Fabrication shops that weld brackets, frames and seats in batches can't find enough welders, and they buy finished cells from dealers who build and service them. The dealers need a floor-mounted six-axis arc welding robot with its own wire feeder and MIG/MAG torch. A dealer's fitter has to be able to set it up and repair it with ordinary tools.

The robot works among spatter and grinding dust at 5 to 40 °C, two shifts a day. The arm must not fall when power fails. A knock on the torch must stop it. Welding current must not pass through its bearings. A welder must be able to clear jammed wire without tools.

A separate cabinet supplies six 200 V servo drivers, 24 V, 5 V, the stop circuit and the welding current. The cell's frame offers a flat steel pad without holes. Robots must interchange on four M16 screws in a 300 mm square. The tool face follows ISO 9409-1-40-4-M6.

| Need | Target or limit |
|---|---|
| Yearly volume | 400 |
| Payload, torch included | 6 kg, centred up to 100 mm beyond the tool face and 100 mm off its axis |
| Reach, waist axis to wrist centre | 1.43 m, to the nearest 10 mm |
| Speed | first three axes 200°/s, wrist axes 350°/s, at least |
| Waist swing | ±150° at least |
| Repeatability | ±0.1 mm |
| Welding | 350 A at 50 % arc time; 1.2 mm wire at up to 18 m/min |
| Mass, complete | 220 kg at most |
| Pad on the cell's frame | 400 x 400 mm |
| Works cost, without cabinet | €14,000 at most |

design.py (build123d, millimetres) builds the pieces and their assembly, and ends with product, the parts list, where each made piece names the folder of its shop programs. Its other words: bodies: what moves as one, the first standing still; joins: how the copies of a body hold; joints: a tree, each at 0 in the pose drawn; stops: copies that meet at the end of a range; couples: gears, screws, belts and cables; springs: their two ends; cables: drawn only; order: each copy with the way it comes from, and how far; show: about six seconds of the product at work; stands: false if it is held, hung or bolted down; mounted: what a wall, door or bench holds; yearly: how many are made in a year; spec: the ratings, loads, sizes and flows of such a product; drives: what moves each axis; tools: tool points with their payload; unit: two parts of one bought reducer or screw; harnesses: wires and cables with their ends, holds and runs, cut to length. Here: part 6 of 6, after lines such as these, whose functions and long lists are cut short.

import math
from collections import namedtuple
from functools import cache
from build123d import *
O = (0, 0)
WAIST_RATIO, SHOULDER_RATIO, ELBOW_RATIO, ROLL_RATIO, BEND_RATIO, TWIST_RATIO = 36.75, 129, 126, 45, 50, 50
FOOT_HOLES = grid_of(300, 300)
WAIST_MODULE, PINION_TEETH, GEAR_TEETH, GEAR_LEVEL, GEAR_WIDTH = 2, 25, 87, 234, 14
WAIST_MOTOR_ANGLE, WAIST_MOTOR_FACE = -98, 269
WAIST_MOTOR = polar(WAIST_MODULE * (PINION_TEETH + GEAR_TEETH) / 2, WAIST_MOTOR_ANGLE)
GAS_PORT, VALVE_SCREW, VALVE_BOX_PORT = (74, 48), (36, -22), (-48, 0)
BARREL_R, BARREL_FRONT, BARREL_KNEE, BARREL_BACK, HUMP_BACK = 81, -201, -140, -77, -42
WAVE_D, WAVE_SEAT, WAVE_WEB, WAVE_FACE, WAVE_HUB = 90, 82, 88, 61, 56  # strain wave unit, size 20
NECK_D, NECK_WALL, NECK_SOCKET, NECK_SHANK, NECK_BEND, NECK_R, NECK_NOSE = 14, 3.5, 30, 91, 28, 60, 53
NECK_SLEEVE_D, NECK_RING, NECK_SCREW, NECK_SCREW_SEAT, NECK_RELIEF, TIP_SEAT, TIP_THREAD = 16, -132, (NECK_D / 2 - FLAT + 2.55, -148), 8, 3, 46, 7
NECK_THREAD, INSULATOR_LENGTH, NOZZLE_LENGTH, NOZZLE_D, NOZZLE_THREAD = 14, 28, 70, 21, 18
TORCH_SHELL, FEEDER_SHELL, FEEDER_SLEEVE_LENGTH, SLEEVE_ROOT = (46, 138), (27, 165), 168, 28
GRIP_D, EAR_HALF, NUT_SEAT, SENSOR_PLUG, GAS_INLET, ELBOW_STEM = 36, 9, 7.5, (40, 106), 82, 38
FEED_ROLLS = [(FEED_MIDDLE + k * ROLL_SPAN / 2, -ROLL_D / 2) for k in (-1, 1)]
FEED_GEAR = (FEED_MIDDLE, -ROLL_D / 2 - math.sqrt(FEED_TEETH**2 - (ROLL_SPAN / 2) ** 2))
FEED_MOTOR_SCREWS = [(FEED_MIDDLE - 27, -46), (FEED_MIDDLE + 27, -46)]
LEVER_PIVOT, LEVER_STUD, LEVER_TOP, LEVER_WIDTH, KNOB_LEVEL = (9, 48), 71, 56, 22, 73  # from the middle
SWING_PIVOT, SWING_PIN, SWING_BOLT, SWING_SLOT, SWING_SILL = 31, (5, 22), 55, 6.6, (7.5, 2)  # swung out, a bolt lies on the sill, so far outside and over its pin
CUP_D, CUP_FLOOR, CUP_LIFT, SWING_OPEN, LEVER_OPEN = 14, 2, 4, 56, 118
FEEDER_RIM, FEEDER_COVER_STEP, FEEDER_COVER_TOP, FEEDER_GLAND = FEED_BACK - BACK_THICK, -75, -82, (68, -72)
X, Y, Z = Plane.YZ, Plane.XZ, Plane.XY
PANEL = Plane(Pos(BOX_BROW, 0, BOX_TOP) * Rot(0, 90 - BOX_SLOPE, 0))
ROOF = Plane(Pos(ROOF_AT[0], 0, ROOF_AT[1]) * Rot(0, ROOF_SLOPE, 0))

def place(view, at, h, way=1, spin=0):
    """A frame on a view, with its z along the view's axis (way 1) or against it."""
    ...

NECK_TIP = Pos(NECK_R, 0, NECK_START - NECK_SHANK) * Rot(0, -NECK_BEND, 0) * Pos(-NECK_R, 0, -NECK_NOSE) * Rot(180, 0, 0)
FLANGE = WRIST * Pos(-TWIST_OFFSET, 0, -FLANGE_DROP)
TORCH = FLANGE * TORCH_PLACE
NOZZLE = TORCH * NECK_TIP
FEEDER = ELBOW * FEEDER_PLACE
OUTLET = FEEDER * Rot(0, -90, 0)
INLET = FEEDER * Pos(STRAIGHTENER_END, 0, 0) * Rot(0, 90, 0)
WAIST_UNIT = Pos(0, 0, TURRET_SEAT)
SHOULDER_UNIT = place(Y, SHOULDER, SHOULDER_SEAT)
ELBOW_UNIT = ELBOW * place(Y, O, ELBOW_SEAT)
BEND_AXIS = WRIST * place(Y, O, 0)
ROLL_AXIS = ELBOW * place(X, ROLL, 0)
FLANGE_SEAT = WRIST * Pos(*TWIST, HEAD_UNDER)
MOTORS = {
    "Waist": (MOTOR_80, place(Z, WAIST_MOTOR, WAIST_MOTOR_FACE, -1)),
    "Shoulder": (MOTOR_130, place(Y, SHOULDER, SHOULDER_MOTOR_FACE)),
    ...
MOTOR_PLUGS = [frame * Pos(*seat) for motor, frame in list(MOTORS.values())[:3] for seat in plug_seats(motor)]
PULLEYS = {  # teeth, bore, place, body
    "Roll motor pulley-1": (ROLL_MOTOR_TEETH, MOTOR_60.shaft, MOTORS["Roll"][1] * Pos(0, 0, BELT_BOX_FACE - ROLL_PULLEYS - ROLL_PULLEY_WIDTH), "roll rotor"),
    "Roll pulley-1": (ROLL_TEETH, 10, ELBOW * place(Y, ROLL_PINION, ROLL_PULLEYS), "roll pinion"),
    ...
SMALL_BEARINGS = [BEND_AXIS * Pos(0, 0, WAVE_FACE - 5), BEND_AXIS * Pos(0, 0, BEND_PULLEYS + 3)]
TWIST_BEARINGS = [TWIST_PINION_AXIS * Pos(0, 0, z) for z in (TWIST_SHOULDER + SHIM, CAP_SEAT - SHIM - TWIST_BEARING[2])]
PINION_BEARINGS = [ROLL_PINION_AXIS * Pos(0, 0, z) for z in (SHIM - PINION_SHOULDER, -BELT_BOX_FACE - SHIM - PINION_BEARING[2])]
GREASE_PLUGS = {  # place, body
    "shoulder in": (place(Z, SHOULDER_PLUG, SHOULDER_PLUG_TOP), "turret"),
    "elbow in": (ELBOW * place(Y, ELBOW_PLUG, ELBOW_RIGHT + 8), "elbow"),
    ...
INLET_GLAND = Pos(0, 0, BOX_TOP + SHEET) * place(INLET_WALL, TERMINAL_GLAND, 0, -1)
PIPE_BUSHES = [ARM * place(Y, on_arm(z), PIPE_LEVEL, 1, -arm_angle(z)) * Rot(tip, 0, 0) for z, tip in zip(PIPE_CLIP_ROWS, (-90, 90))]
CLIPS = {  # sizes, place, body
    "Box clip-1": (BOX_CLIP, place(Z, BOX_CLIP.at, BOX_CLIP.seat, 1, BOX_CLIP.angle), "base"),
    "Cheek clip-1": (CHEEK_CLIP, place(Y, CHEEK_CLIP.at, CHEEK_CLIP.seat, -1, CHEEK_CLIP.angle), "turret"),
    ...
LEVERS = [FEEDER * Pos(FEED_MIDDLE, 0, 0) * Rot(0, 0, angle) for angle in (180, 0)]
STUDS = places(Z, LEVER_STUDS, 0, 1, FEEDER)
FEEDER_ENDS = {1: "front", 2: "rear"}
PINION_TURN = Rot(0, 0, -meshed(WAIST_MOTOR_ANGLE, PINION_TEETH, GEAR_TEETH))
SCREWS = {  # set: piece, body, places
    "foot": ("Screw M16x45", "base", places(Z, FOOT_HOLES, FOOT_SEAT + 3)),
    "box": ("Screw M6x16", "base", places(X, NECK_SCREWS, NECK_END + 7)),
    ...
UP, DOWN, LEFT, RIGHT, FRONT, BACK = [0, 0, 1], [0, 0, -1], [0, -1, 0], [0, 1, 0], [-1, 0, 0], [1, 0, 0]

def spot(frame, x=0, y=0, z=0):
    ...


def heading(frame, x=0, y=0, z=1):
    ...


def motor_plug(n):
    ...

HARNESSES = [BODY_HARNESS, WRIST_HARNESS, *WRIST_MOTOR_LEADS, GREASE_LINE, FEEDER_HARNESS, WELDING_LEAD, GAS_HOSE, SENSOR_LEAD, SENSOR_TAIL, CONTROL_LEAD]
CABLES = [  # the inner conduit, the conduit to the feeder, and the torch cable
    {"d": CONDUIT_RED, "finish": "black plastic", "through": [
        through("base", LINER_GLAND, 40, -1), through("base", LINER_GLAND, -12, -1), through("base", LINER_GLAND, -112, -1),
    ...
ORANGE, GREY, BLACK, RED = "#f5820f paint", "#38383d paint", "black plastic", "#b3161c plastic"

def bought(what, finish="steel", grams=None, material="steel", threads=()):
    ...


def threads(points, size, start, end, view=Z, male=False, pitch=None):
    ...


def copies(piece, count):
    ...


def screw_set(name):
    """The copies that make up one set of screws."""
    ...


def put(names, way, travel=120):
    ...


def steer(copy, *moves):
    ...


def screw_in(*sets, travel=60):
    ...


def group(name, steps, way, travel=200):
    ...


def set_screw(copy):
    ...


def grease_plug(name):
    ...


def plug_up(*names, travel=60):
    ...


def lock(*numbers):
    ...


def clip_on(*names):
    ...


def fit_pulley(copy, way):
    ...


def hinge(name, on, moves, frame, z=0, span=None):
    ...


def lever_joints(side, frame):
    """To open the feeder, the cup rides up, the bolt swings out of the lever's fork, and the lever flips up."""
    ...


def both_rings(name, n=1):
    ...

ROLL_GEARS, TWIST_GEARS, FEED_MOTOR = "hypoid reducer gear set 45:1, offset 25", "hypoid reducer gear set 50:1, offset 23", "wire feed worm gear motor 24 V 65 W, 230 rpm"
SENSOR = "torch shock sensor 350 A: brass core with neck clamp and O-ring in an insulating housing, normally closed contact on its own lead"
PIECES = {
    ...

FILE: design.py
    "Liner gland nut": bought("plastic gland nut M20", BLACK, 2, "PA6", threads([O], 20, 0, 5, pitch=1.5)),
    "Union nut": bought("lock nut M12 x 1", "chrome", 5, "brass", threads([O], 12, 0, 4, pitch=1)),
    **{copy[:-2]: bought(f"rubber-lined cable clip DIN 3016, {clip.size} x 12", "blackened steel", 8) for copy, (clip, _, _) in CLIPS.items()},
    "Hump clamp": bought("rubber-lined hinged cable clamp 8 with M4 foot", "zinc steel", 10, threads=threads([O], 4, 0, 9)),
    "Tie mount": bought("cable tie mount for epoxy bonding, 18 x 13", BLACK, 1, "PA6"),
    "Grommet": bought("cable grommet for a 20 mm hole", "black rubber", None, "rubber EPDM"),
    "Pipe bush": bought("slit cable clamping bush for 22 x 1 tube", "black rubber", None, "rubber EPDM"),
    "Pipe clip": bought("pipe clip 22", "zinc steel"),
    "Gas valve": bought("solenoid gas valve 24 V 5 W", "brass", 240, "brass", threads([O], 10, 0, -22, pitch=1) + threads([VALVE_SCREW], 4, 0, -10)),
    "Gas elbow": bought("elbow hose fitting M10 x 1", "chrome", 30, "brass", threads([O], 10, -20, -ELBOW_STEM, male=True, pitch=1)),
    "Shock sensor": bought(SENSOR, BLACK, 620, "PBT-GF30", threads([O], 20, 0, -16, pitch=1.5) + threads([NECK_SCREW], 5, -0.6, -15, Y)),
    "Sensor O-ring": bought(SENSOR, "black rubber", None, "rubber FKM"),
    "Neck sleeve": bought("insulating sleeve of silicone on glass braid, 14 x 1, 250 deg C", "black rubber", None, "silicone"),
    "Neck liner": bought("coated steel spiral liner 2 x 4.5: torch end", grams=36),
    "Liner nipple": bought("coated steel spiral liner 2 x 4.5: feeder end with nipple", grams=15),
    "Nozzle insulator": bought("nozzle insulator of glass-bonded mica with brass thread sleeves, 400 deg C", "#d8d2b0 plastic", 22, "glass",
                               threads([O], NECK_D, 2 - NECK_THREAD, 0, pitch=1) + threads([O], NOZZLE_THREAD, 28, 17, male=True)),
    "Contact tip": bought("contact tip M6, 1.2 mm", "copper", None, "copper", threads([O], 6, 0, -7, male=True)),
    "Cable head": bought("torch cable 350 A: torch fitting", BLACK, 380, "brass", threads([O], 20, 0, -14, male=True, pitch=1.5)),
    "Power pin": bought("torch cable 350 A: feeder fitting", "chrome", 420, "brass", threads([(0, 14)], 8, 16, 3.3, X) + threads([(0, GAS_INLET)], 10, 18, 4, X, pitch=1)),
    "Torch sleeve": bought("cable bend sleeve, 100 long", "black rubber", None, "rubber EPDM"),
    "Feeder sleeve": bought("cable bend sleeve, 168 long", "black rubber", None, "rubber EPDM"),
    "Sensor plug": bought("M8 panel socket with plug", BLACK, 12, "PA6"),
    "Feed motor": bought(FEED_MOTOR, "aluminium", 1150, threads=threads(FEED_MOTOR_SCREWS, 5, FEEDER_RIM, FEEDER_RIM - 10, Y)),
    "Feed shaft": bought(FEED_MOTOR, grams=100),
    "Guide tube": bought("wire guide tube 5 x 2, knurled", "brass", None, "brass"),
    "Insulating sleeve": bought("insulating sleeve 6.2 x 8 x 25", BLACK, None, "PA6-GF30"),
    **{f"Insulating bush M{size}": bought(f"insulating shoulder bush for M{size}", BLACK, None, "PPS-GF40") for size in (5, 6)},
    "Lug washer": bought("conical spring washer DIN 6796 8", "zinc steel"),
    "Pressure roll pin": bought("ISO2338 10x22"),
    "Swing bolt": bought(f"eye bolt DIN 444 M5 x {SWING_BOLT}", "zinc steel", threads=threads([O], 5, SWING_BOLT - 22, SWING_BOLT, male=True)),
    "Swing pin": bought("ISO2338 {}x{}".format(*SWING_PIN)),
    "Coupling": bought("wire conduit quick coupling M12", "chrome", 60, "brass", threads([O], 12, 0, -10, male=True) + threads([O], 16, 40, 50, male=True)),
    "Coupling nut": bought("knurled coupling nut M16", "brass", 70, "brass", threads([O], 16, 64, 40)),
    "Upper conduit end": bought("wire conduit end M16 with spring guard, long", "blackened steel", threads=threads([O], 16, 0, -12, male=True)),
    "Lower conduit end": bought("wire conduit end M16 with spring guard, short, bored through for the liner", "blackened steel", threads=threads([O], 16, 0, -12, male=True)),
    "Tool dowel": bought("ISO2338 6x12"),
    "Foot washer": bought("ISO7089 M16", "zinc steel"),
    "Earth lock washer": bought("serrated lock washer DIN 6798 A 5.3", "zinc steel"),  # its teeth cut through the paint
    "Shim ring": bought("shim ring 8 x 12 x 0.5"),
    "Pinion shim": bought("shim ring DIN 988 19 x 26, picked for thickness"),
    "Twist shim": bought("shim ring DIN 988 16 x 22, picked for thickness"),
    "Washer M3": bought("large washer DIN 9021 M3", "zinc steel"),
    "Washer M4": bought("large washer DIN 9021 M4", "zinc steel"),
    "Slot washer": bought("small washer ISO 7092 M4", "zinc steel"),
    "Washer M6": bought("ISO7089 M6", "zinc steel"),
    "Nut M3": bought("ISO4032 M3", "zinc steel"),
    "Insert M5": bought("knurled bond-in insert M5 x 8", "brass", None, "brass", threads([O], 5, 0, 8)),
    "Set screw M3": bought("ISO4026 M3x4", "blackened steel"),
    "Set screw M5": bought("ISO4026 M5x8", "blackened steel"),
    "Set screw M8": bought("ISO4026 M8x8", "blackened steel"),
    "Lock screw": bought("ISO4026 M5x10", "blackened steel"),
    **{piece: bought("ISO4762 " + piece.split()[-1], {"S": "blackened steel", "P": ORANGE}.get(piece[0], "zinc steel")) for piece, _, _ in SCREWS.values()},
}
PIECES["Torch neck"]["threads"] = threads([O], 10, -NECK_RELIEF, -NECK_THREAD - 2, Plane(NECK_TIP), pitch=1)
PIECES["Tip holder"]["threads"] = threads([O], 10, -NECK_THREAD, -2, male=True, pitch=1) + threads([O], 6, TIP_SEAT, TIP_SEAT - TIP_THREAD - 1)

BODIES = {name: members.split(", ") for name, members in {
    "base": "Base-1",
    "turret": "Turret-1, Waist reducer case-1, Waist O-ring-1, Waist motor O-ring-1, Shoulder motor O-ring-1, Waist seal-1, Waist motor-1, Turret lid-1, Turret side plate-1, Lifting eye-1, Lifting eye-2, "
              "Shoulder reducer case-1, Shoulder O-ring-1, Shoulder motor-1, Motor plug-1, Motor plug-2, Encoder plug-1, Encoder plug-2, Conduit saddle-1, Lower conduit end-1, Post bush-1, Lock screw-5",
    "waist input": "Waist reducer input-1, Centre gear-1",
    "waist rotor": "Waist rotor-1, Waist pinion-1, Set screw M5-1",
    "shoulder rotor": "Shoulder rotor-1, Shoulder reducer input-1",
    "lower arm": "Lower arm-1, Shoulder reducer output-1, Elbow reducer output-1, Shoulder cap-1, Elbow cap-1, Shoulder screw ring-1, Elbow screw ring-1, Hub O-ring-1, Hub O-ring-2, Earth lock washer-2, "
                 "Lock screw-1, Lock screw-2, Lock screw-3, Lock screw-4, "
                 "Clinch nut M4-1, Clinch nut M4-2, Clinch nut M4-3, Clinch nut M4-4, Conduit saddle-2, Conduit saddle-3, Harness cover-1, Cable pipe-1, Pipe clip-1, Pipe clip-2, Pipe bush-1, Pipe bush-2",
    "elbow": "Elbow housing-1, Elbow reducer case-1, Elbow O-ring-1, Elbow motor O-ring-1, Elbow motor-1, Motor plug-3, Encoder plug-3, Tie mount-1, Hump clamp-1, Coil guide-1, Insert M5-3, Pinion shim-1, Pinion shim-2, Valve lid-1, Gas valve-1, Gas elbow-1, Gas elbow-2, "
             "Elbow side cover-1, Elbow back cover-1, Elbow flank cover-1, Pad plate-1, Cable guard-1, Conduit saddle-4, Roll motor plate-1, Slot washer-1, Slot washer-2, Slot washer-3, Slot washer-4, Roll motor-1, Roll belt-1, Belt cover-1, "
             "Pinion bearing outer-1, Pinion bearing outer-2, Roll bearing outer-1, Tail bearing outer-1, Roll retainer-1, Roll retainer O-ring-1, Roll seal-1, Tail seal-1, Roll pinion seal-1, Power pin-1, Feeder sleeve-1, "
             "Feeder shell left-1, Feeder shell right-1, Nut M3-5, Nut M3-6, Nut M3-7, Nut M3-8, Feeder wedge-1, Washer M6-1, Washer M6-2, Feeder tray-1, Feed plate-1, Set screw M8-1, Feeder back-1, Feed motor-1, "
             "Liner nipple-1, Liner O-ring-1, Lug washer-1, Feed plate strip-1, Insulating bush M6-1, Insulating bush M6-2, Insulating bush M5-1, Insulating bush M5-2, Guide tube-1, Guide tube-2, "
             "Feed bearing inner-1, Feed bearing inner-2, Feed bearing inner-3, Feed bearing inner-4, Washer M4-2, Washer M4-3, Washer M4-4, Washer M4-5, "
             "Roll axle-1, Roll axle-2, Lever axle-1, Lever axle-2, Swing pin-1, Swing pin-2, Lead bracket-1, "
             "Wire guide-1, Straightener-1, Straightener roll-1, Straightener roll-2, Straightener roll-3, Feeder cover-1, Feeder gland-1, Gland washer-1, Feeder gland nut-1, "
             "Coupling-1, Coupling nut-1, Upper conduit end-1, Grommet-1, Feeder window-1",
    "elbow rotor": "Elbow rotor-1, Elbow reducer input-1",
    "roll rotor": "Roll rotor-1",
    "roll pinion": "Roll pinion-1, Pinion bearing inner-1, Pinion bearing inner-2, Pinion spacer-1, Pulley spacer-1, Washer M4-1",
    "forearm": "Forearm-1, Roll shaft-1, Roll bearing inner-1, Roll spacer-1, Roll gear shim-1, Roll gear-1, Tail bearing inner-1, Forearm cover-1, Wrist motor plate-1, Wrist motor plate-2, "
               "Bend motor-1, Twist motor-1, Bend belt-1, Twist belt-1, Bend reducer case-1",
    "bend rotor": "Bend rotor-1",
    "bend input": "Bend reducer input-1, Wrist bearing outer-2",
    "wrist": "Wrist body-1, Bend reducer output-1, Wrist bearing outer-1, Twist bearing outer-1, Twist bearing outer-2, Wrist belt-1, Wrist cover-1, Zero block-1, Pinion cap-1, "
             "Twist shim-1, Twist shim-2, Idler eccentric-1, Idler-1, Outlet plug-1, Flange bearing outer-1, Flange retainer-1, Flange retainer O-ring-1, Flange seal-1, Twist pinion seal-1",
    "twist rotor": "Twist rotor-1",
    "pivot shaft": "Pivot shaft-1, Wrist bearing inner-1, Wrist bearing inner-2, Pivot pulley-1, Pivot spacer-1, Washer M4-6",
    "twist pinion": "Twist pinion-1, Twist bearing inner-1, Twist bearing inner-2, Shim ring-1, Shim ring-2, Washer M3-1",
    "flange": "Tool flange-1, Twist gear shim-1, Twist gear-1, Flange bearing inner-1, Tool dowel-1, Torch mount-1, Torch bracket-1, Torch holder-1, Holder plate-1, "
              "Holder insulator-1, Insulating sleeve-1, Insulating sleeve-2, Washer M6-3, Washer M6-4, Sensor O-ring-1, Neck sleeve-1, Neck liner-1, "
              "Shock sensor-1, Torch neck-1, Nozzle insulator-1, Tip holder-1, Contact tip-1, Gas nozzle-1, Cable head-1, Torch sleeve-1, "
              "Torch shell left-1, Torch shell right-1, Sensor plug-1, Nut M3-1, Nut M3-2, Nut M3-3, Nut M3-4",
    "feed gear": "Feed shaft-1, Feed gear-1",
    "front roll": "Feed roll-1, Feed bearing outer-1, Feed bearing outer-2",
    "rear roll": "Feed roll-2, Feed bearing outer-3, Feed bearing outer-4",
    "front lever": "Pressure lever-1, Pressure roll-1, Pressure roll pin-1",
    "rear lever": "Pressure lever-2, Pressure roll-2, Pressure roll pin-2",
    **{f"{side} bolt": f"Swing bolt-{n}, Tension knob-{n}, Insert M5-{n}, Tension spring-{n}" for n, side in FEEDER_ENDS.items()},
    **{f"{side} cup": f"Spring cup-{n}" for n, side in FEEDER_ENDS.items()},
}.items()}
for set_name, (_, body, _) in SCREWS.items():
    BODIES[body] += screw_set(set_name)
for plug_name, (_, body) in GREASE_PLUGS.items():
    BODIES[body].append(grease_plug(plug_name))
for pulley_name, (_, _, _, body) in PULLEYS.items():
    BODIES[body] += [pulley_name, set_screw(pulley_name)]
for clip_name, (_, _, body) in CLIPS.items():
    BODIES[body].append(clip_name)

PRESSED = [
    # Rubber parts are sold oversize, and drawn at the size of their seats
    ("Grommet-1", "Elbow housing-1"), ("Pipe bush-1", "Cable pipe-1"), ("Pipe bush-2", "Cable pipe-1"),
    ("Tube O-ring-1", "Cable tube-1"), ("Waist seal-1", "Turret-1"), ("Roll seal-1", "Roll retainer-1"), ("Flange seal-1", "Flange retainer-1"), ("Neck sleeve-1", "Torch neck-1"),
    ("Tail seal-1", "Elbow housing-1"), ("Roll pinion seal-1", "Elbow housing-1"), ("Twist pinion seal-1", "Wrist body-1"),
    # Bearing seats, m6 pins, and the keyed feed gear
    ("Tail bearing inner-1", "Roll shaft-1"), ("Idler-1", "Idler eccentric-1"),
    ("Wrist bearing inner-1", "Pivot shaft-1"), ("Wrist bearing inner-2", "Pivot shaft-1"),
    ("Wrist bearing outer-1", "Wrist body-1"), ("Wrist bearing outer-2", "Bend reducer input-1"),
    ("Tool dowel-1", "Torch mount-1"), ("Pressure roll pin-1", "Pressure lever-1"), ("Pressure roll pin-2", "Pressure lever-2"), ("Feed gear-1", "Feed shaft-1"),
    *[(copy, "Feed plate-1") for name in ("Roll axle", "Lever axle", "Guide tube", "Swing pin") for copy in copies(name, 2)], *[(f"Feed bearing outer-{n + 1}", f"Feed roll-{n // 2 + 1}") for n in range(4)],
    # These nuts clinch the sheet; the knurl and undercut that hold them are left off
    *[(nut, "Box lid-1") for nut in copies("Clinch nut M3", 3)], *[(nut, "Harness cover-1") for nut in copies("Clinch nut M4", 4)],
]
BONDED = [("Tie mount-1", "Elbow housing-1"), ("Insert M5-3", "Coil guide-1"), *zip(copies("Insert M5", 2), copies("Tension knob", 2))]
CLAMPED = [*[(f"{name} sleeve-1", f"{name} shell {side}-1") for name in ("Torch", "Feeder") for side in ("left", "right")], ("Shock sensor-1", "Torch holder-1"), ("Torch neck-1", "Shock sensor-1"),
           *[(copy, f"Pipe clip-{n}") for n in (1, 2) for copy in ("Cable pipe-1", f"Pipe bush-{n}")]]

# Screws are set with medium threadlocker; the bend unit is greased for life. Each other gear room gets a weighed charge, two thirds of its free volume
# (roll 240 g, twist 30 g), and is run warm with its outlet open before that is plugged: the air left in it keeps the seals under 0.25 bar.
WAIST_STEPS = [
    put("Turret-1", UP), put("Waist seal-1", DOWN), *plug_up("waist out"),
    *group("waist reducer", [put("Waist reducer case-1, Waist reducer carrier-1, Waist reducer input-1", UP), put("Waist O-ring-1", UP), put("Centre gear-1", UP), *screw_in("centre gear")], DOWN),
    *screw_in("waist case"),
]
ELBOW_STEPS = [
    put("Elbow housing-1", UP),
    *group("elbow reducer", [put("Elbow reducer case-1, Elbow reducer output-1", RIGHT), put("Elbow O-ring-1", LEFT)], RIGHT), *screw_in("elbow case"),
    put("Elbow motor O-ring-1", LEFT, 200), *group("elbow motor", [put("Elbow motor-1, Elbow rotor-1", LEFT), put("Elbow reducer input-1", RIGHT), *screw_in("elbow input")], LEFT),
    *screw_in("elbow motor"), *plug_up("elbow in", "roll in", "roll out"), put("Tail seal-1", FRONT, 200), put("Roll pinion seal-1", LEFT),
    *group("roll shaft", [put("Roll shaft-1", BACK), put(both_rings("Roll bearing"), BACK, 200), put("Roll spacer-1", BACK, 200), put("Roll gear shim-1", BACK), put("Roll gear-1", BACK), *screw_in("roll gear"), put(both_rings("Tail bearing"), BACK)], FRONT),
    put("Roll retainer O-ring-1", FRONT), *group("roll retainer", [put("Roll retainer-1", FRONT), put("Roll seal-1", FRONT)], FRONT), *screw_in("roll retainer"),
    put("Pinion shim-1", LEFT), *group("roll pinion", [put("Roll pinion-1", LEFT), put(both_rings("Pinion bearing"), LEFT), put("Pinion spacer-1", LEFT), put(both_rings("Pinion bearing", 2), LEFT)], LEFT), put("Pinion shim-2", LEFT),
    *group("roll motor", [put("Roll motor-1, Roll rotor-1", LEFT), put("Roll motor plate-1", LEFT), put(copies("Slot washer", 4), LEFT), *screw_in("roll motor"), *fit_pulley("Roll motor pulley-1", LEFT)], LEFT),
    *screw_in("roll plate"), put("Pulley spacer-1", LEFT), *fit_pulley("Roll pulley-1", LEFT), put("Washer M4-1", LEFT), *screw_in("roll pinion"),
    {"put": ["Roll belt-1"], "in_place": "wound"}, put("Belt cover-1", LEFT), *screw_in("belt cover"),
]
WRIST_STEPS = [
    put("Wrist body-1", UP), put("Twist pinion seal-1", RIGHT), put("Flange retainer O-ring-1", DOWN),
    *group("flange", [
        put("Tool flange-1", UP), *group("flange retainer", [put("Flange retainer-1", UP), put("Flange seal-1", UP)], UP),
        put(both_rings("Flange bearing"), UP), put("Twist gear shim-1", UP), put("Twist gear-1", UP), *screw_in("twist gear")], DOWN),
    *screw_in("flange retainer"),
    *group("pivot shaft", [put("Pivot shaft-1", RIGHT), put(both_rings("Wrist bearing"), LEFT)], RIGHT), put("Pivot spacer-1", LEFT),
    put("Twist shim-1", RIGHT), *group("twist pinion", [put("Twist pinion-1", RIGHT), put(both_rings("Twist bearing"), RIGHT), put("Shim ring-1", RIGHT), *fit_pulley("Small pulley-4", RIGHT)], RIGHT),
    {"put": ["Wrist belt-1"], "in_place": "wound"}, put("Pivot pulley-1", LEFT), put("Washer M4-6", LEFT), *screw_in("pivot pulley"),
    put("Shim ring-2", RIGHT), put(both_rings("Twist bearing", 2), RIGHT), put("Washer M3-1", RIGHT), *screw_in("twist pinion"), put("Twist shim-2", RIGHT), put("Pinion cap-1", RIGHT), *screw_in("pinion cap"),
    *group("idler", [put("Idler eccentric-1", LEFT), put("Idler-1", RIGHT)], LEFT), *screw_in("idler"), *plug_up("twist in"), put("Outlet plug-1", LEFT),
    put("Zero block-1", LEFT), *screw_in("zero block"),
]
# On the bench press: the bearing goes into the wave generator while that stands on an anvil; then a sleeve backs the inner ring, and the ram pushes on the pivot shaft's end screw.
BEND_STEPS = [
    put("Bend reducer input-1, Bend reducer case-1, Bend reducer output-1", RIGHT), put(both_rings("Wrist bearing", 2), RIGHT),
    *group("wrist", WRIST_STEPS, LEFT), *screw_in("wave output"), put("Wrist cover-1", LEFT), *screw_in("wrist cover"),
]
FOREARM_STEPS = [
    {"group": "coil guide", "steps": [put("Coil guide-1", UP), put("Insert M5-3", RIGHT)]}, steer("@coil guide", [0, -3, -3], [200, 0, 0]), *screw_in("coil guide", travel=50),
    *group("forearm", [put("Forearm-1", FRONT), *clip_on("Forearm clip-2")], FRONT), *screw_in("forearm"),
    *group("bend unit", BEND_STEPS, LEFT), *screw_in("wave case"),
    *group("bend motor", [put("Bend motor-1, Bend rotor-1", RIGHT), put("Wrist motor plate-1", RIGHT), *screw_in("bend motor"), *fit_pulley("Small pulley-1", RIGHT)], RIGHT),
    *group("twist motor", [put("Twist motor-1, Twist rotor-1", RIGHT), put("Wrist motor plate-2", RIGHT), *screw_in("twist motor"), *fit_pulley("Small pulley-2", RIGHT)], RIGHT),
    *screw_in("motor plates"), put("Bend pulley-1", RIGHT), steer(set_screw("Bend pulley-1"), [14, 0, 0], [0, 60, 0]), {"put": ["Bend belt-1"], "in_place": "wound"},
    *fit_pulley("Small pulley-3", RIGHT), {"put": ["Twist belt-1"], "in_place": "wound"},
]
ALONG_TORCH, BEHIND_TORCH, OUT_OF_NOZZLE = heading(TORCH), heading(TORCH, 1, 0, 0), heading(NOZZLE)
TORCH_STEPS = [
    put("Torch holder-1", UP), put("Shock sensor-1, Sensor O-ring-1", heading(TORCH, 0, 0, -1)), *screw_in("holder clamp"),
    *group("neck", [put("Neck liner-1", UP), {"put": ["Torch neck-1"], "along": "Neck liner-1"}, {"put": ["Neck sleeve-1"], "along": "Torch neck-1"},
                    *[put(name, OUT_OF_NOZZLE) for name in ("Nozzle insulator-1", "Tip holder-1", "Contact tip-1", "Gas nozzle-1")]], heading(TORCH, 0, 0, -1), 290),
    *screw_in("neck clamp"), put("Cable head-1", ALONG_TORCH, 150), put("Torch shell right-1", RIGHT), put("Torch sleeve-1", LEFT),
    put("Sensor plug-1", LEFT), put("Torch shell left-1", LEFT), *screw_in("torch shell"), put(copies("Nut M3", 4), RIGHT),
]
OVER_FEEDER, UNDER_FEEDER = heading(FEEDER), heading(FEEDER, 0, 0, -1)
FEEDER_STEPS = [
    put("Feed plate-1", UP), put(copies("Roll axle", 2) + copies("Lever axle", 2), RIGHT), put("Feeder back-1", LEFT), put("Guide tube-1", heading(OUTLET)), put("Guide tube-2", heading(INLET)),
    *[step for n in (1, 2) for step in group(f"feed roll {n}", [put(f"Feed roll-{n}", UP), put(both_rings("Feed bearing", 2 * n - 1), LEFT), put(both_rings("Feed bearing", 2 * n), RIGHT)], RIGHT)],
    put("Straightener-1", RIGHT), *screw_in("straightener"), put("Feed motor-1, Feed shaft-1", LEFT), put(copies("Insulating bush M5", 2), RIGHT), *screw_in("feed motor"),
    put(copies("Straightener roll", 3), RIGHT), *screw_in("straightener rolls"), put("Coupling-1", heading(INLET)), put("Coupling nut-1", heading(INLET)), put("Feed gear-1", RIGHT),
    put("Wire guide-1", RIGHT), *screw_in("wire guide"),
    *[step for n in (1, 2) for step in group(f"lever {n}", [put(f"Pressure lever-{n}", UP), put(f"Pressure roll-{n}", UNDER_FEEDER), put(f"Pressure roll pin-{n}", RIGHT)], RIGHT)],
    put(copies("Washer M4", 5)[1:], RIGHT), *screw_in("roll axles", "lever axles"), put("Lead bracket-1", heading(OUTLET)), *screw_in("lead bracket"),
    *[steer(f"Swing bolt-{n}", heading(frame, 0, 0, 2), heading(frame, 4.5, 0, 8), heading(frame, 0, 0, 80)) for n, frame in zip(FEEDER_ENDS, LEVERS)],
    put(copies("Swing pin", 2), RIGHT), put(copies("Spring cup", 2), OVER_FEEDER), put(copies("Tension spring", 2), OVER_FEEDER),
    *[step for n in (1, 2) for step in group(f"knob {n}", [put(f"Tension knob-{n}", UP), put(f"Insert M5-{n}", UNDER_FEEDER)], OVER_FEEDER)],
    put("Feed plate strip-1", RIGHT), steer("Feeder tray-1", heading(FEEDER, 0, 0, -5), [0, 100, 0]), put(copies("Insulating bush M6", 2), UNDER_FEEDER), *screw_in("feed plate"),
]
ORDER = [
    {"put": ["Base-1"]}, put("Tube lining-1", UP), put("Cable tube-1", UP, 160), put("Tube O-ring-1, Deck O-ring-1", UP, 200), *group("turret", WAIST_STEPS, UP), *screw_in("waist carrier"), put("Deck fitting-1", DOWN),
    put("Waist motor O-ring-1", UP, 400),
    *group("waist motor", [put("Waist motor-1, Waist rotor-1", UP), put("Waist pinion-1", DOWN), put("Set screw M5-1", heading(PINION_TURN.inverse(), 0, 1, 0))], UP, 400), *screw_in("waist motor"),
    *group("shoulder reducer", [put("Shoulder reducer case-1, Shoulder reducer output-1", RIGHT), put("Shoulder O-ring-1", LEFT)], RIGHT), *screw_in("shoulder case"),
    put("Shoulder motor O-ring-1", LEFT, 300), *group("shoulder motor", [put("Shoulder motor-1, Shoulder rotor-1", LEFT), put("Shoulder reducer input-1", RIGHT), *screw_in("shoulder input")], LEFT, 300),
    *screw_in("shoulder motor"), put("Post bush-1", UP), *lock(5), *plug_up("shoulder in"), put(copies("Lifting eye", 2), UP, 300),
    *group("lower arm", [put("Lower arm-1", RIGHT), put(copies("Hub O-ring", 2), LEFT)], RIGHT), put("Shoulder screw ring-1", RIGHT), *screw_in("shoulder hub"), *plug_up("shoulder out", "elbow out"),
    put("Shoulder cap-1", RIGHT), *lock(1, 2),
    *group("elbow", ELBOW_STEPS, LEFT), put("Elbow screw ring-1", RIGHT), *screw_in("elbow hub"), put("Elbow cap-1", RIGHT), *lock(3, 4),
    *FOREARM_STEPS,
    put("Connector box-1", BACK), *screw_in("box"), put("Battery board-1, Earth lock washer-1", UP, 200), *screw_in("board", travel=200),
    steer("Tie mount-1", [12, 0, 0], [0, -150, 0]), put("Earth lock washer-2", RIGHT),
    *group("panel", [put("Connector panel-1", UP), *[put(f"Base socket-{n}, Coding pin-{2 * n - 1}, Coding pin-{2 * n}, Socket levers-{n}, {kind} hood-1", heading(PANEL.location)) for n, kind in ((1, "Power"), (2, "Signal"))], *screw_in("sockets", travel=120),
                     put("Bulkhead union-1, Grease union-1, Liner gland-1", heading(PANEL.location)), put("Union nut-1, Union nut-2, Liner gland nut-1", heading(PANEL.location, 0, 0, -1))], heading(PANEL.location)), *screw_in("panel"),
    put("Grommet-1", BACK), put(copies("Conduit saddle", 4), RIGHT), *screw_in("turret saddle", "arm saddles", "elbow saddle"),
    *[put(motor_plug(n), heading(frame, 0, 1, 0), 14) for n, frame in enumerate(MOTOR_PLUGS)],
    *clip_on("Box clip-1", "Tray clip-1", "Forearm clip-1"),
    *[steer(copy, [0, -50, 0], [0, 0, 260]) for copy in ("Cheek clip-1", *screw_set("Cheek clip-1"))],
    steer("Hump clamp-1", [0, -6, 0], [0, 0, 17], [120, 0, 0]), *screw_in("hump clamp", "arm earth", travel=50),
    put("Elbow back cover-1", BACK), *screw_in("back cover"), put("Feeder wedge-1", heading(ROOF.location)), put(copies("Washer M6", 2), heading(ROOF.location)), *screw_in("wedge"),
    *group("feeder", FEEDER_STEPS, OVER_FEEDER), *screw_in("tray"),
    put("Forearm cover-1", RIGHT), *screw_in("forearm cover"), put("Elbow side cover-1", RIGHT), *screw_in("side cover"), put("Elbow flank cover-1, Pad plate-1", LEFT), *screw_in("flank cover", "pad plate"),
    put("Cable guard-1", FRONT), *screw_in("cable guard", "guard ears"),
    *group("harness cover", [put("Harness cover-1", UP), put(copies("Clinch nut M4", 4), LEFT)], RIGHT), *screw_in("harness cover", "cover ends"),
    *group("torch mount", [put("Torch mount-1", UP), put("Tool dowel-1", UP)], DOWN), *screw_in("torch mount"), put("Torch bracket-1", DOWN), *screw_in("torch bracket"),
    put("Holder insulator-1", heading(TORCH, -1, 0, 0)), *group("torch", TORCH_STEPS, heading(TORCH, -1, 0, 0)),
    put(copies("Insulating sleeve", 2), BEHIND_TORCH), put("Holder plate-1", BEHIND_TORCH), put("Washer M6-3, Washer M6-4", BEHIND_TORCH), *screw_in("torch holder"),
    *group("cable end", [put("Power pin-1", UP), put("Gas elbow-2", OVER_FEEDER), put("Feeder shell right-1", RIGHT), put("Feeder sleeve-1", LEFT), put("Feeder shell left-1", LEFT),
                         *screw_in("feeder shell"), put(copies("Nut M3", 8)[4:], RIGHT),
                         *group("liner", [put("Liner nipple-1", UP), put("Liner O-ring-1", heading(INLET))], heading(INLET), 380)], heading(OUTLET)),
    steer("Feeder window-1", [0, 8, 0], heading(FEEDER, 0, 0, 130)), *screw_in("window"),
    put("Set screw M8-1", RIGHT), *screw_in("earth", travel=200),
    *group("terminal", [put("Terminal plate-1", UP), put("Terminal stud-1", DOWN), put("Terminal nut-1", UP)], UP), put("Washer M6-5, Washer M6-6", UP), *screw_in("terminal plate"),
    *group("pipe", [put("Cable pipe-1", UP), *[put(f"Pipe bush-{n + 1}", heading(frame)) for n, frame in enumerate(PIPE_BUSHES)]], RIGHT),
    put(copies("Pipe clip", 2), RIGHT), *screw_in("pipe clips"),
    *clip_on("Lead clip-1", "Lead clip-3", "Lead clip-4"), *[steer(copy, [0, -45, 0], [0, 0, 260]) for copy in ("Lead clip-2", *screw_set("Lead clip-2"))],
    *[put(f"Terminal {name}-1", UP) for name in ("pillar", "washer", "screw")], put("Lug washer-1", OVER_FEEDER), *screw_in("welding lug"), put("Upper conduit end-1", heading(INLET)), put("Lower conduit end-1", UP),
    *group("feeder cover", [put("Feeder cover-1", UP), put("Gland washer-1", LEFT), put("Feeder gland-1", LEFT), put("Feeder gland nut-1", RIGHT)], LEFT), *screw_in("feeder cover"),
    *group("valve", [put("Valve lid-1", UP), put("Gas valve-1", RIGHT), *screw_in("valve"), put("Gas elbow-1", LEFT)], LEFT), *screw_in("valve lid"),
    put("Turret lid-1", BACK, 250), *screw_in("turret lid"), put("Turret side plate-1", RIGHT), *screw_in("side plate"),
    *group("box lid", [put("Box lid-1", UP), put(copies("Clinch nut M3", 3), DOWN), put("Inlet cover-1", UP), *screw_in("inlet cover"), put("Inlet gland-1", heading(INLET_GLAND)), steer("Inlet gland nut-1", [0, -15, 0], [-6, 0, 0], [0, 0, -70])], UP), *screw_in("box lid"),
    put("Floor plate-1", DOWN), *[steer(copy, [0, 0, 60], [0, 2 * y, 0]) for names in (copies("Foot washer", 4), screw_set("foot")) for copy, (_, y) in zip(names, FOOT_HOLES)],
]


def pose(seconds, *angles, **more):
    return {"move": dict(zip(("waist", "shoulder", "elbow", "roll", "bend", "twist", "feed"), angles)), "seconds": seconds} | more


SEAM = [(-33, -21.5, 4, -17, 12, 40), (-24.5, -13, -6.5, -14, 18, 27), (-15, -7.5, -12.5, -12, 21.5, 14), (-5.5, -5, -15, -9.5, 23.5, 1), (4.5, -5, -15, -7, 24.5, -12), (14, -8, -11.5, -4, 24, -25), (23, -13.5, -4.5, -1, 22, -38)]
SHOW = [
    pose(0.8, -90, 12, -12, 0, 10, 0, 0), pose(0.3, -90, 9, -26, 0, 25, 0, 0), pose(0.3, -90, 9, -26, 0, 25, 0, 360), pose(0.5, -36, -20, 14, -16, 0, 40, 360),
    *[pose(0.4, *angles, 360 * (n + 1), steady=n > 0) for n, angles in enumerate(SEAM)],
    pose(0.8, 85, 10, 12, 35, 20, -60, 360 * len(SEAM)), pose(0.7, 0, 0, 0, 0, 0, 0, 360 * len(SEAM)),
]

product = {
    "name": "Six-axis arc welding robot",
    "yearly": 400,
    "pieces": PIECES,
    "bodies": BODIES,
    "joins": [[a, b, "press"] for a, b in PRESSED] + [[a, b, "clamp"] for a, b in CLAMPED] + [[a, b, "glue"] for a, b in BONDED],
    "joints": [
        hinge("waist", "base", "turret", WAIST_UNIT, -22, [-170, 170]),
        hinge("shoulder", "turret", "lower arm", SHOULDER_UNIT, 10, [-155, 90]),
        hinge("elbow", "lower arm", "elbow", ELBOW_UNIT, 10, [-83, 170]),
        hinge("roll", "elbow", "forearm", ROLL_AXIS, BARREL_FRONT + 8, [-180, 180]),
        hinge("bend", "forearm", "wrist", BEND_AXIS, 74, [-40, 220]),
        hinge("twist", "wrist", "flange", FLANGE_SEAT, 6, [-360, 360]),
        hinge("waist input", "turret", "waist input", WAIST_UNIT, 5),
        hinge("waist rotor", "turret", "waist rotor", place(Z, WAIST_MOTOR, WAIST_MOTOR_FACE)),
        hinge("shoulder rotor", "turret", "shoulder rotor", MOTORS["Shoulder"][1]),
        hinge("elbow rotor", "elbow", "elbow rotor", MOTORS["Elbow"][1]),
        hinge("roll pinion", "elbow", "roll pinion", PINION_BEARINGS[0], 3),
        hinge("roll rotor", "elbow", "roll rotor", MOTORS["Roll"][1]),
        hinge("bend input", "forearm", "bend input", BEND_AXIS, WAVE_SEAT - 1),
        hinge("bend rotor", "forearm", "bend rotor", MOTORS["Bend"][1]),
        hinge("twist pinion", "wrist", "twist pinion", TWIST_BEARINGS[0], 3),
        hinge("pivot shaft", "wrist", "pivot shaft", SMALL_BEARINGS[0], 2),
        hinge("twist rotor", "forearm", "twist rotor", MOTORS["Twist"][1]),
        hinge("feed", "elbow", "feed gear", FEEDER * place(Y, FEED_GEAR, -30)),
        *[hinge(name, "elbow", name, FEEDER * place(Y, at, 0)) for name, at in zip(("front roll", "rear roll"), FEED_ROLLS)],
        *[joint for side, frame in zip(FEEDER_ENDS.values(), LEVERS) for joint in lever_joints(side, frame)],
    ],
    # Drawn without wire: 1.2 mm wire lifts each lever 1.8 degrees, and its roll then presses with 340 N.
    "stops": [{"joint": name, "at": 0, "between": [f"Pressure roll-{n}", f"Feed roll-{n}"]} for n, name in ((1, "front lever"), (2, "rear lever"))],
    "springs": [{"copy": f"Tension spring-{n}", "from": [f"{side} bolt", spot(stud, 0, 0, KNOB_LEVEL)], "to": [f"{side} cup", spot(stud, 0, 0, LEVER_TOP + CUP_FLOOR)]} for (n, side), stud in zip(FEEDER_ENDS.items(), STUDS)],
    "couples": [
        {"follows": "waist input", "drive": "waist", "ratio": -WAIST_RATIO, "between": ["Waist reducer input-1", "Waist reducer carrier-1"], "unit": True},
        {"follows": "waist rotor", "drive": "waist input", "ratio": -GEAR_TEETH / PINION_TEETH, "between": ["Waist pinion-1", "Centre gear-1"]},
        {"follows": "shoulder rotor", "drive": "shoulder", "ratio": SHOULDER_RATIO, "between": ["Shoulder reducer input-1", "Shoulder reducer output-1"], "unit": True},
        {"follows": "elbow rotor", "drive": "elbow", "ratio": -ELBOW_RATIO, "between": ["Elbow reducer input-1", "Elbow reducer output-1"], "unit": True},
        {"follows": "roll pinion", "drive": "roll", "ratio": ROLL_RATIO, "between": ["Roll pinion-1", "Roll gear-1"], "unit": True},
        {"follows": "roll rotor", "drive": "roll pinion", "between": ["Roll motor pulley-1", "Roll pulley-1"], "belt": "Roll belt-1"},
        {"follows": "bend input", "drive": "bend", "ratio": -BEND_RATIO, "between": ["Bend reducer input-1", "Bend reducer output-1"], "unit": True},
        {"follows": "bend rotor", "drive": "bend input", "between": ["Small pulley-1", "Bend pulley-1"], "belt": "Bend belt-1"},
        {"follows": "twist pinion", "drive": "twist", "ratio": TWIST_RATIO, "between": ["Twist pinion-1", "Twist gear-1"], "unit": True},
        {"follows": "pivot shaft", "drive": "twist pinion", "between": ["Pivot pulley-1", "Small pulley-4"], "belt": "Wrist belt-1"},
        # Bending also turns the flange by a fiftieth of its angle, which the controller takes out; left out here
        {"follows": "twist rotor", "drive": "pivot shaft", "between": ["Small pulley-2", "Small pulley-3"], "belt": "Twist belt-1"},
        *[{"follows": name, "drive": "feed", "ratio": -1, "between": [f"Feed roll-{n}", "Feed gear-1"]} for n, name in ((1, "front roll"), (2, "rear roll"))],
    ],
    # Motor torque x ratio x efficiency (cycloidal 0.8, strain wave 0.7, hypoid 0.6); peaks are three times that, or what the gearing and its bearings bear.
    # At full speed the motors turn 4800 rpm, but for bend (6400) and twist (5250).
    "drives": [
        {"joint": "waist", "by": ["Waist motor-1", "Waist rotor-1"], "rated": 240, "peak": 720, "speed": 225, "brake": True},
        {"joint": "shoulder", "by": ["Shoulder motor-1", "Shoulder rotor-1"], "rated": 490, "peak": 1470, "speed": 225, "brake": True},
        {"joint": "elbow", "by": ["Elbow motor-1", "Elbow rotor-1"], "rated": 240, "peak": 720, "speed": 225, "brake": True},
        {"joint": "roll", "by": ["Roll motor-1", "Roll rotor-1"], "rated": 25, "peak": 60, "speed": 425, "brake": True},
        {"joint": "bend", "by": ["Bend motor-1", "Bend rotor-1"], "rated": 20, "peak": 56, "speed": 425, "brake": True},
        {"joint": "twist", "by": ["Twist motor-1", "Twist rotor-1"], "rated": 9, "peak": 15, "speed": 629, "brake": True, "with": "bend"},
        {"joint": "feed", "by": ["Feed motor-1", "Feed shaft-1"], "rated": 1.6, "peak": 4, "speed": 1380},
    ],
    "tools": [{"on": "Tool flange-1", "at": spot(FLANGE), "payload_kg": 6}],
    "cables": CABLES,
    "harnesses": HARNESSES,
    "order": ORDER,
    "show": SHOW,
    "stands": False,
    "mounted": ["Floor plate-1"],  # welded round its edge to the cell's frame
    # 170 kg for the robot; 14 for the floor plate and an estimated 10 for feeder, torch and their cables.
    "spec": {
        "grams": 194000,
        "mates": [["Base-1", "holes 300"], ["Tool flange-1", "PCD 40"]],
        "flows": [{"of": "gas", "bar": 0.1, "in": spot(TORCH, 3.1, 0, TORCH_SHELL[1] - 32), "out": spot(NOZZLE, 6, 0, NECK_THREAD + NOZZLE_LENGTH - 3), "bore": 1}],
    },
}
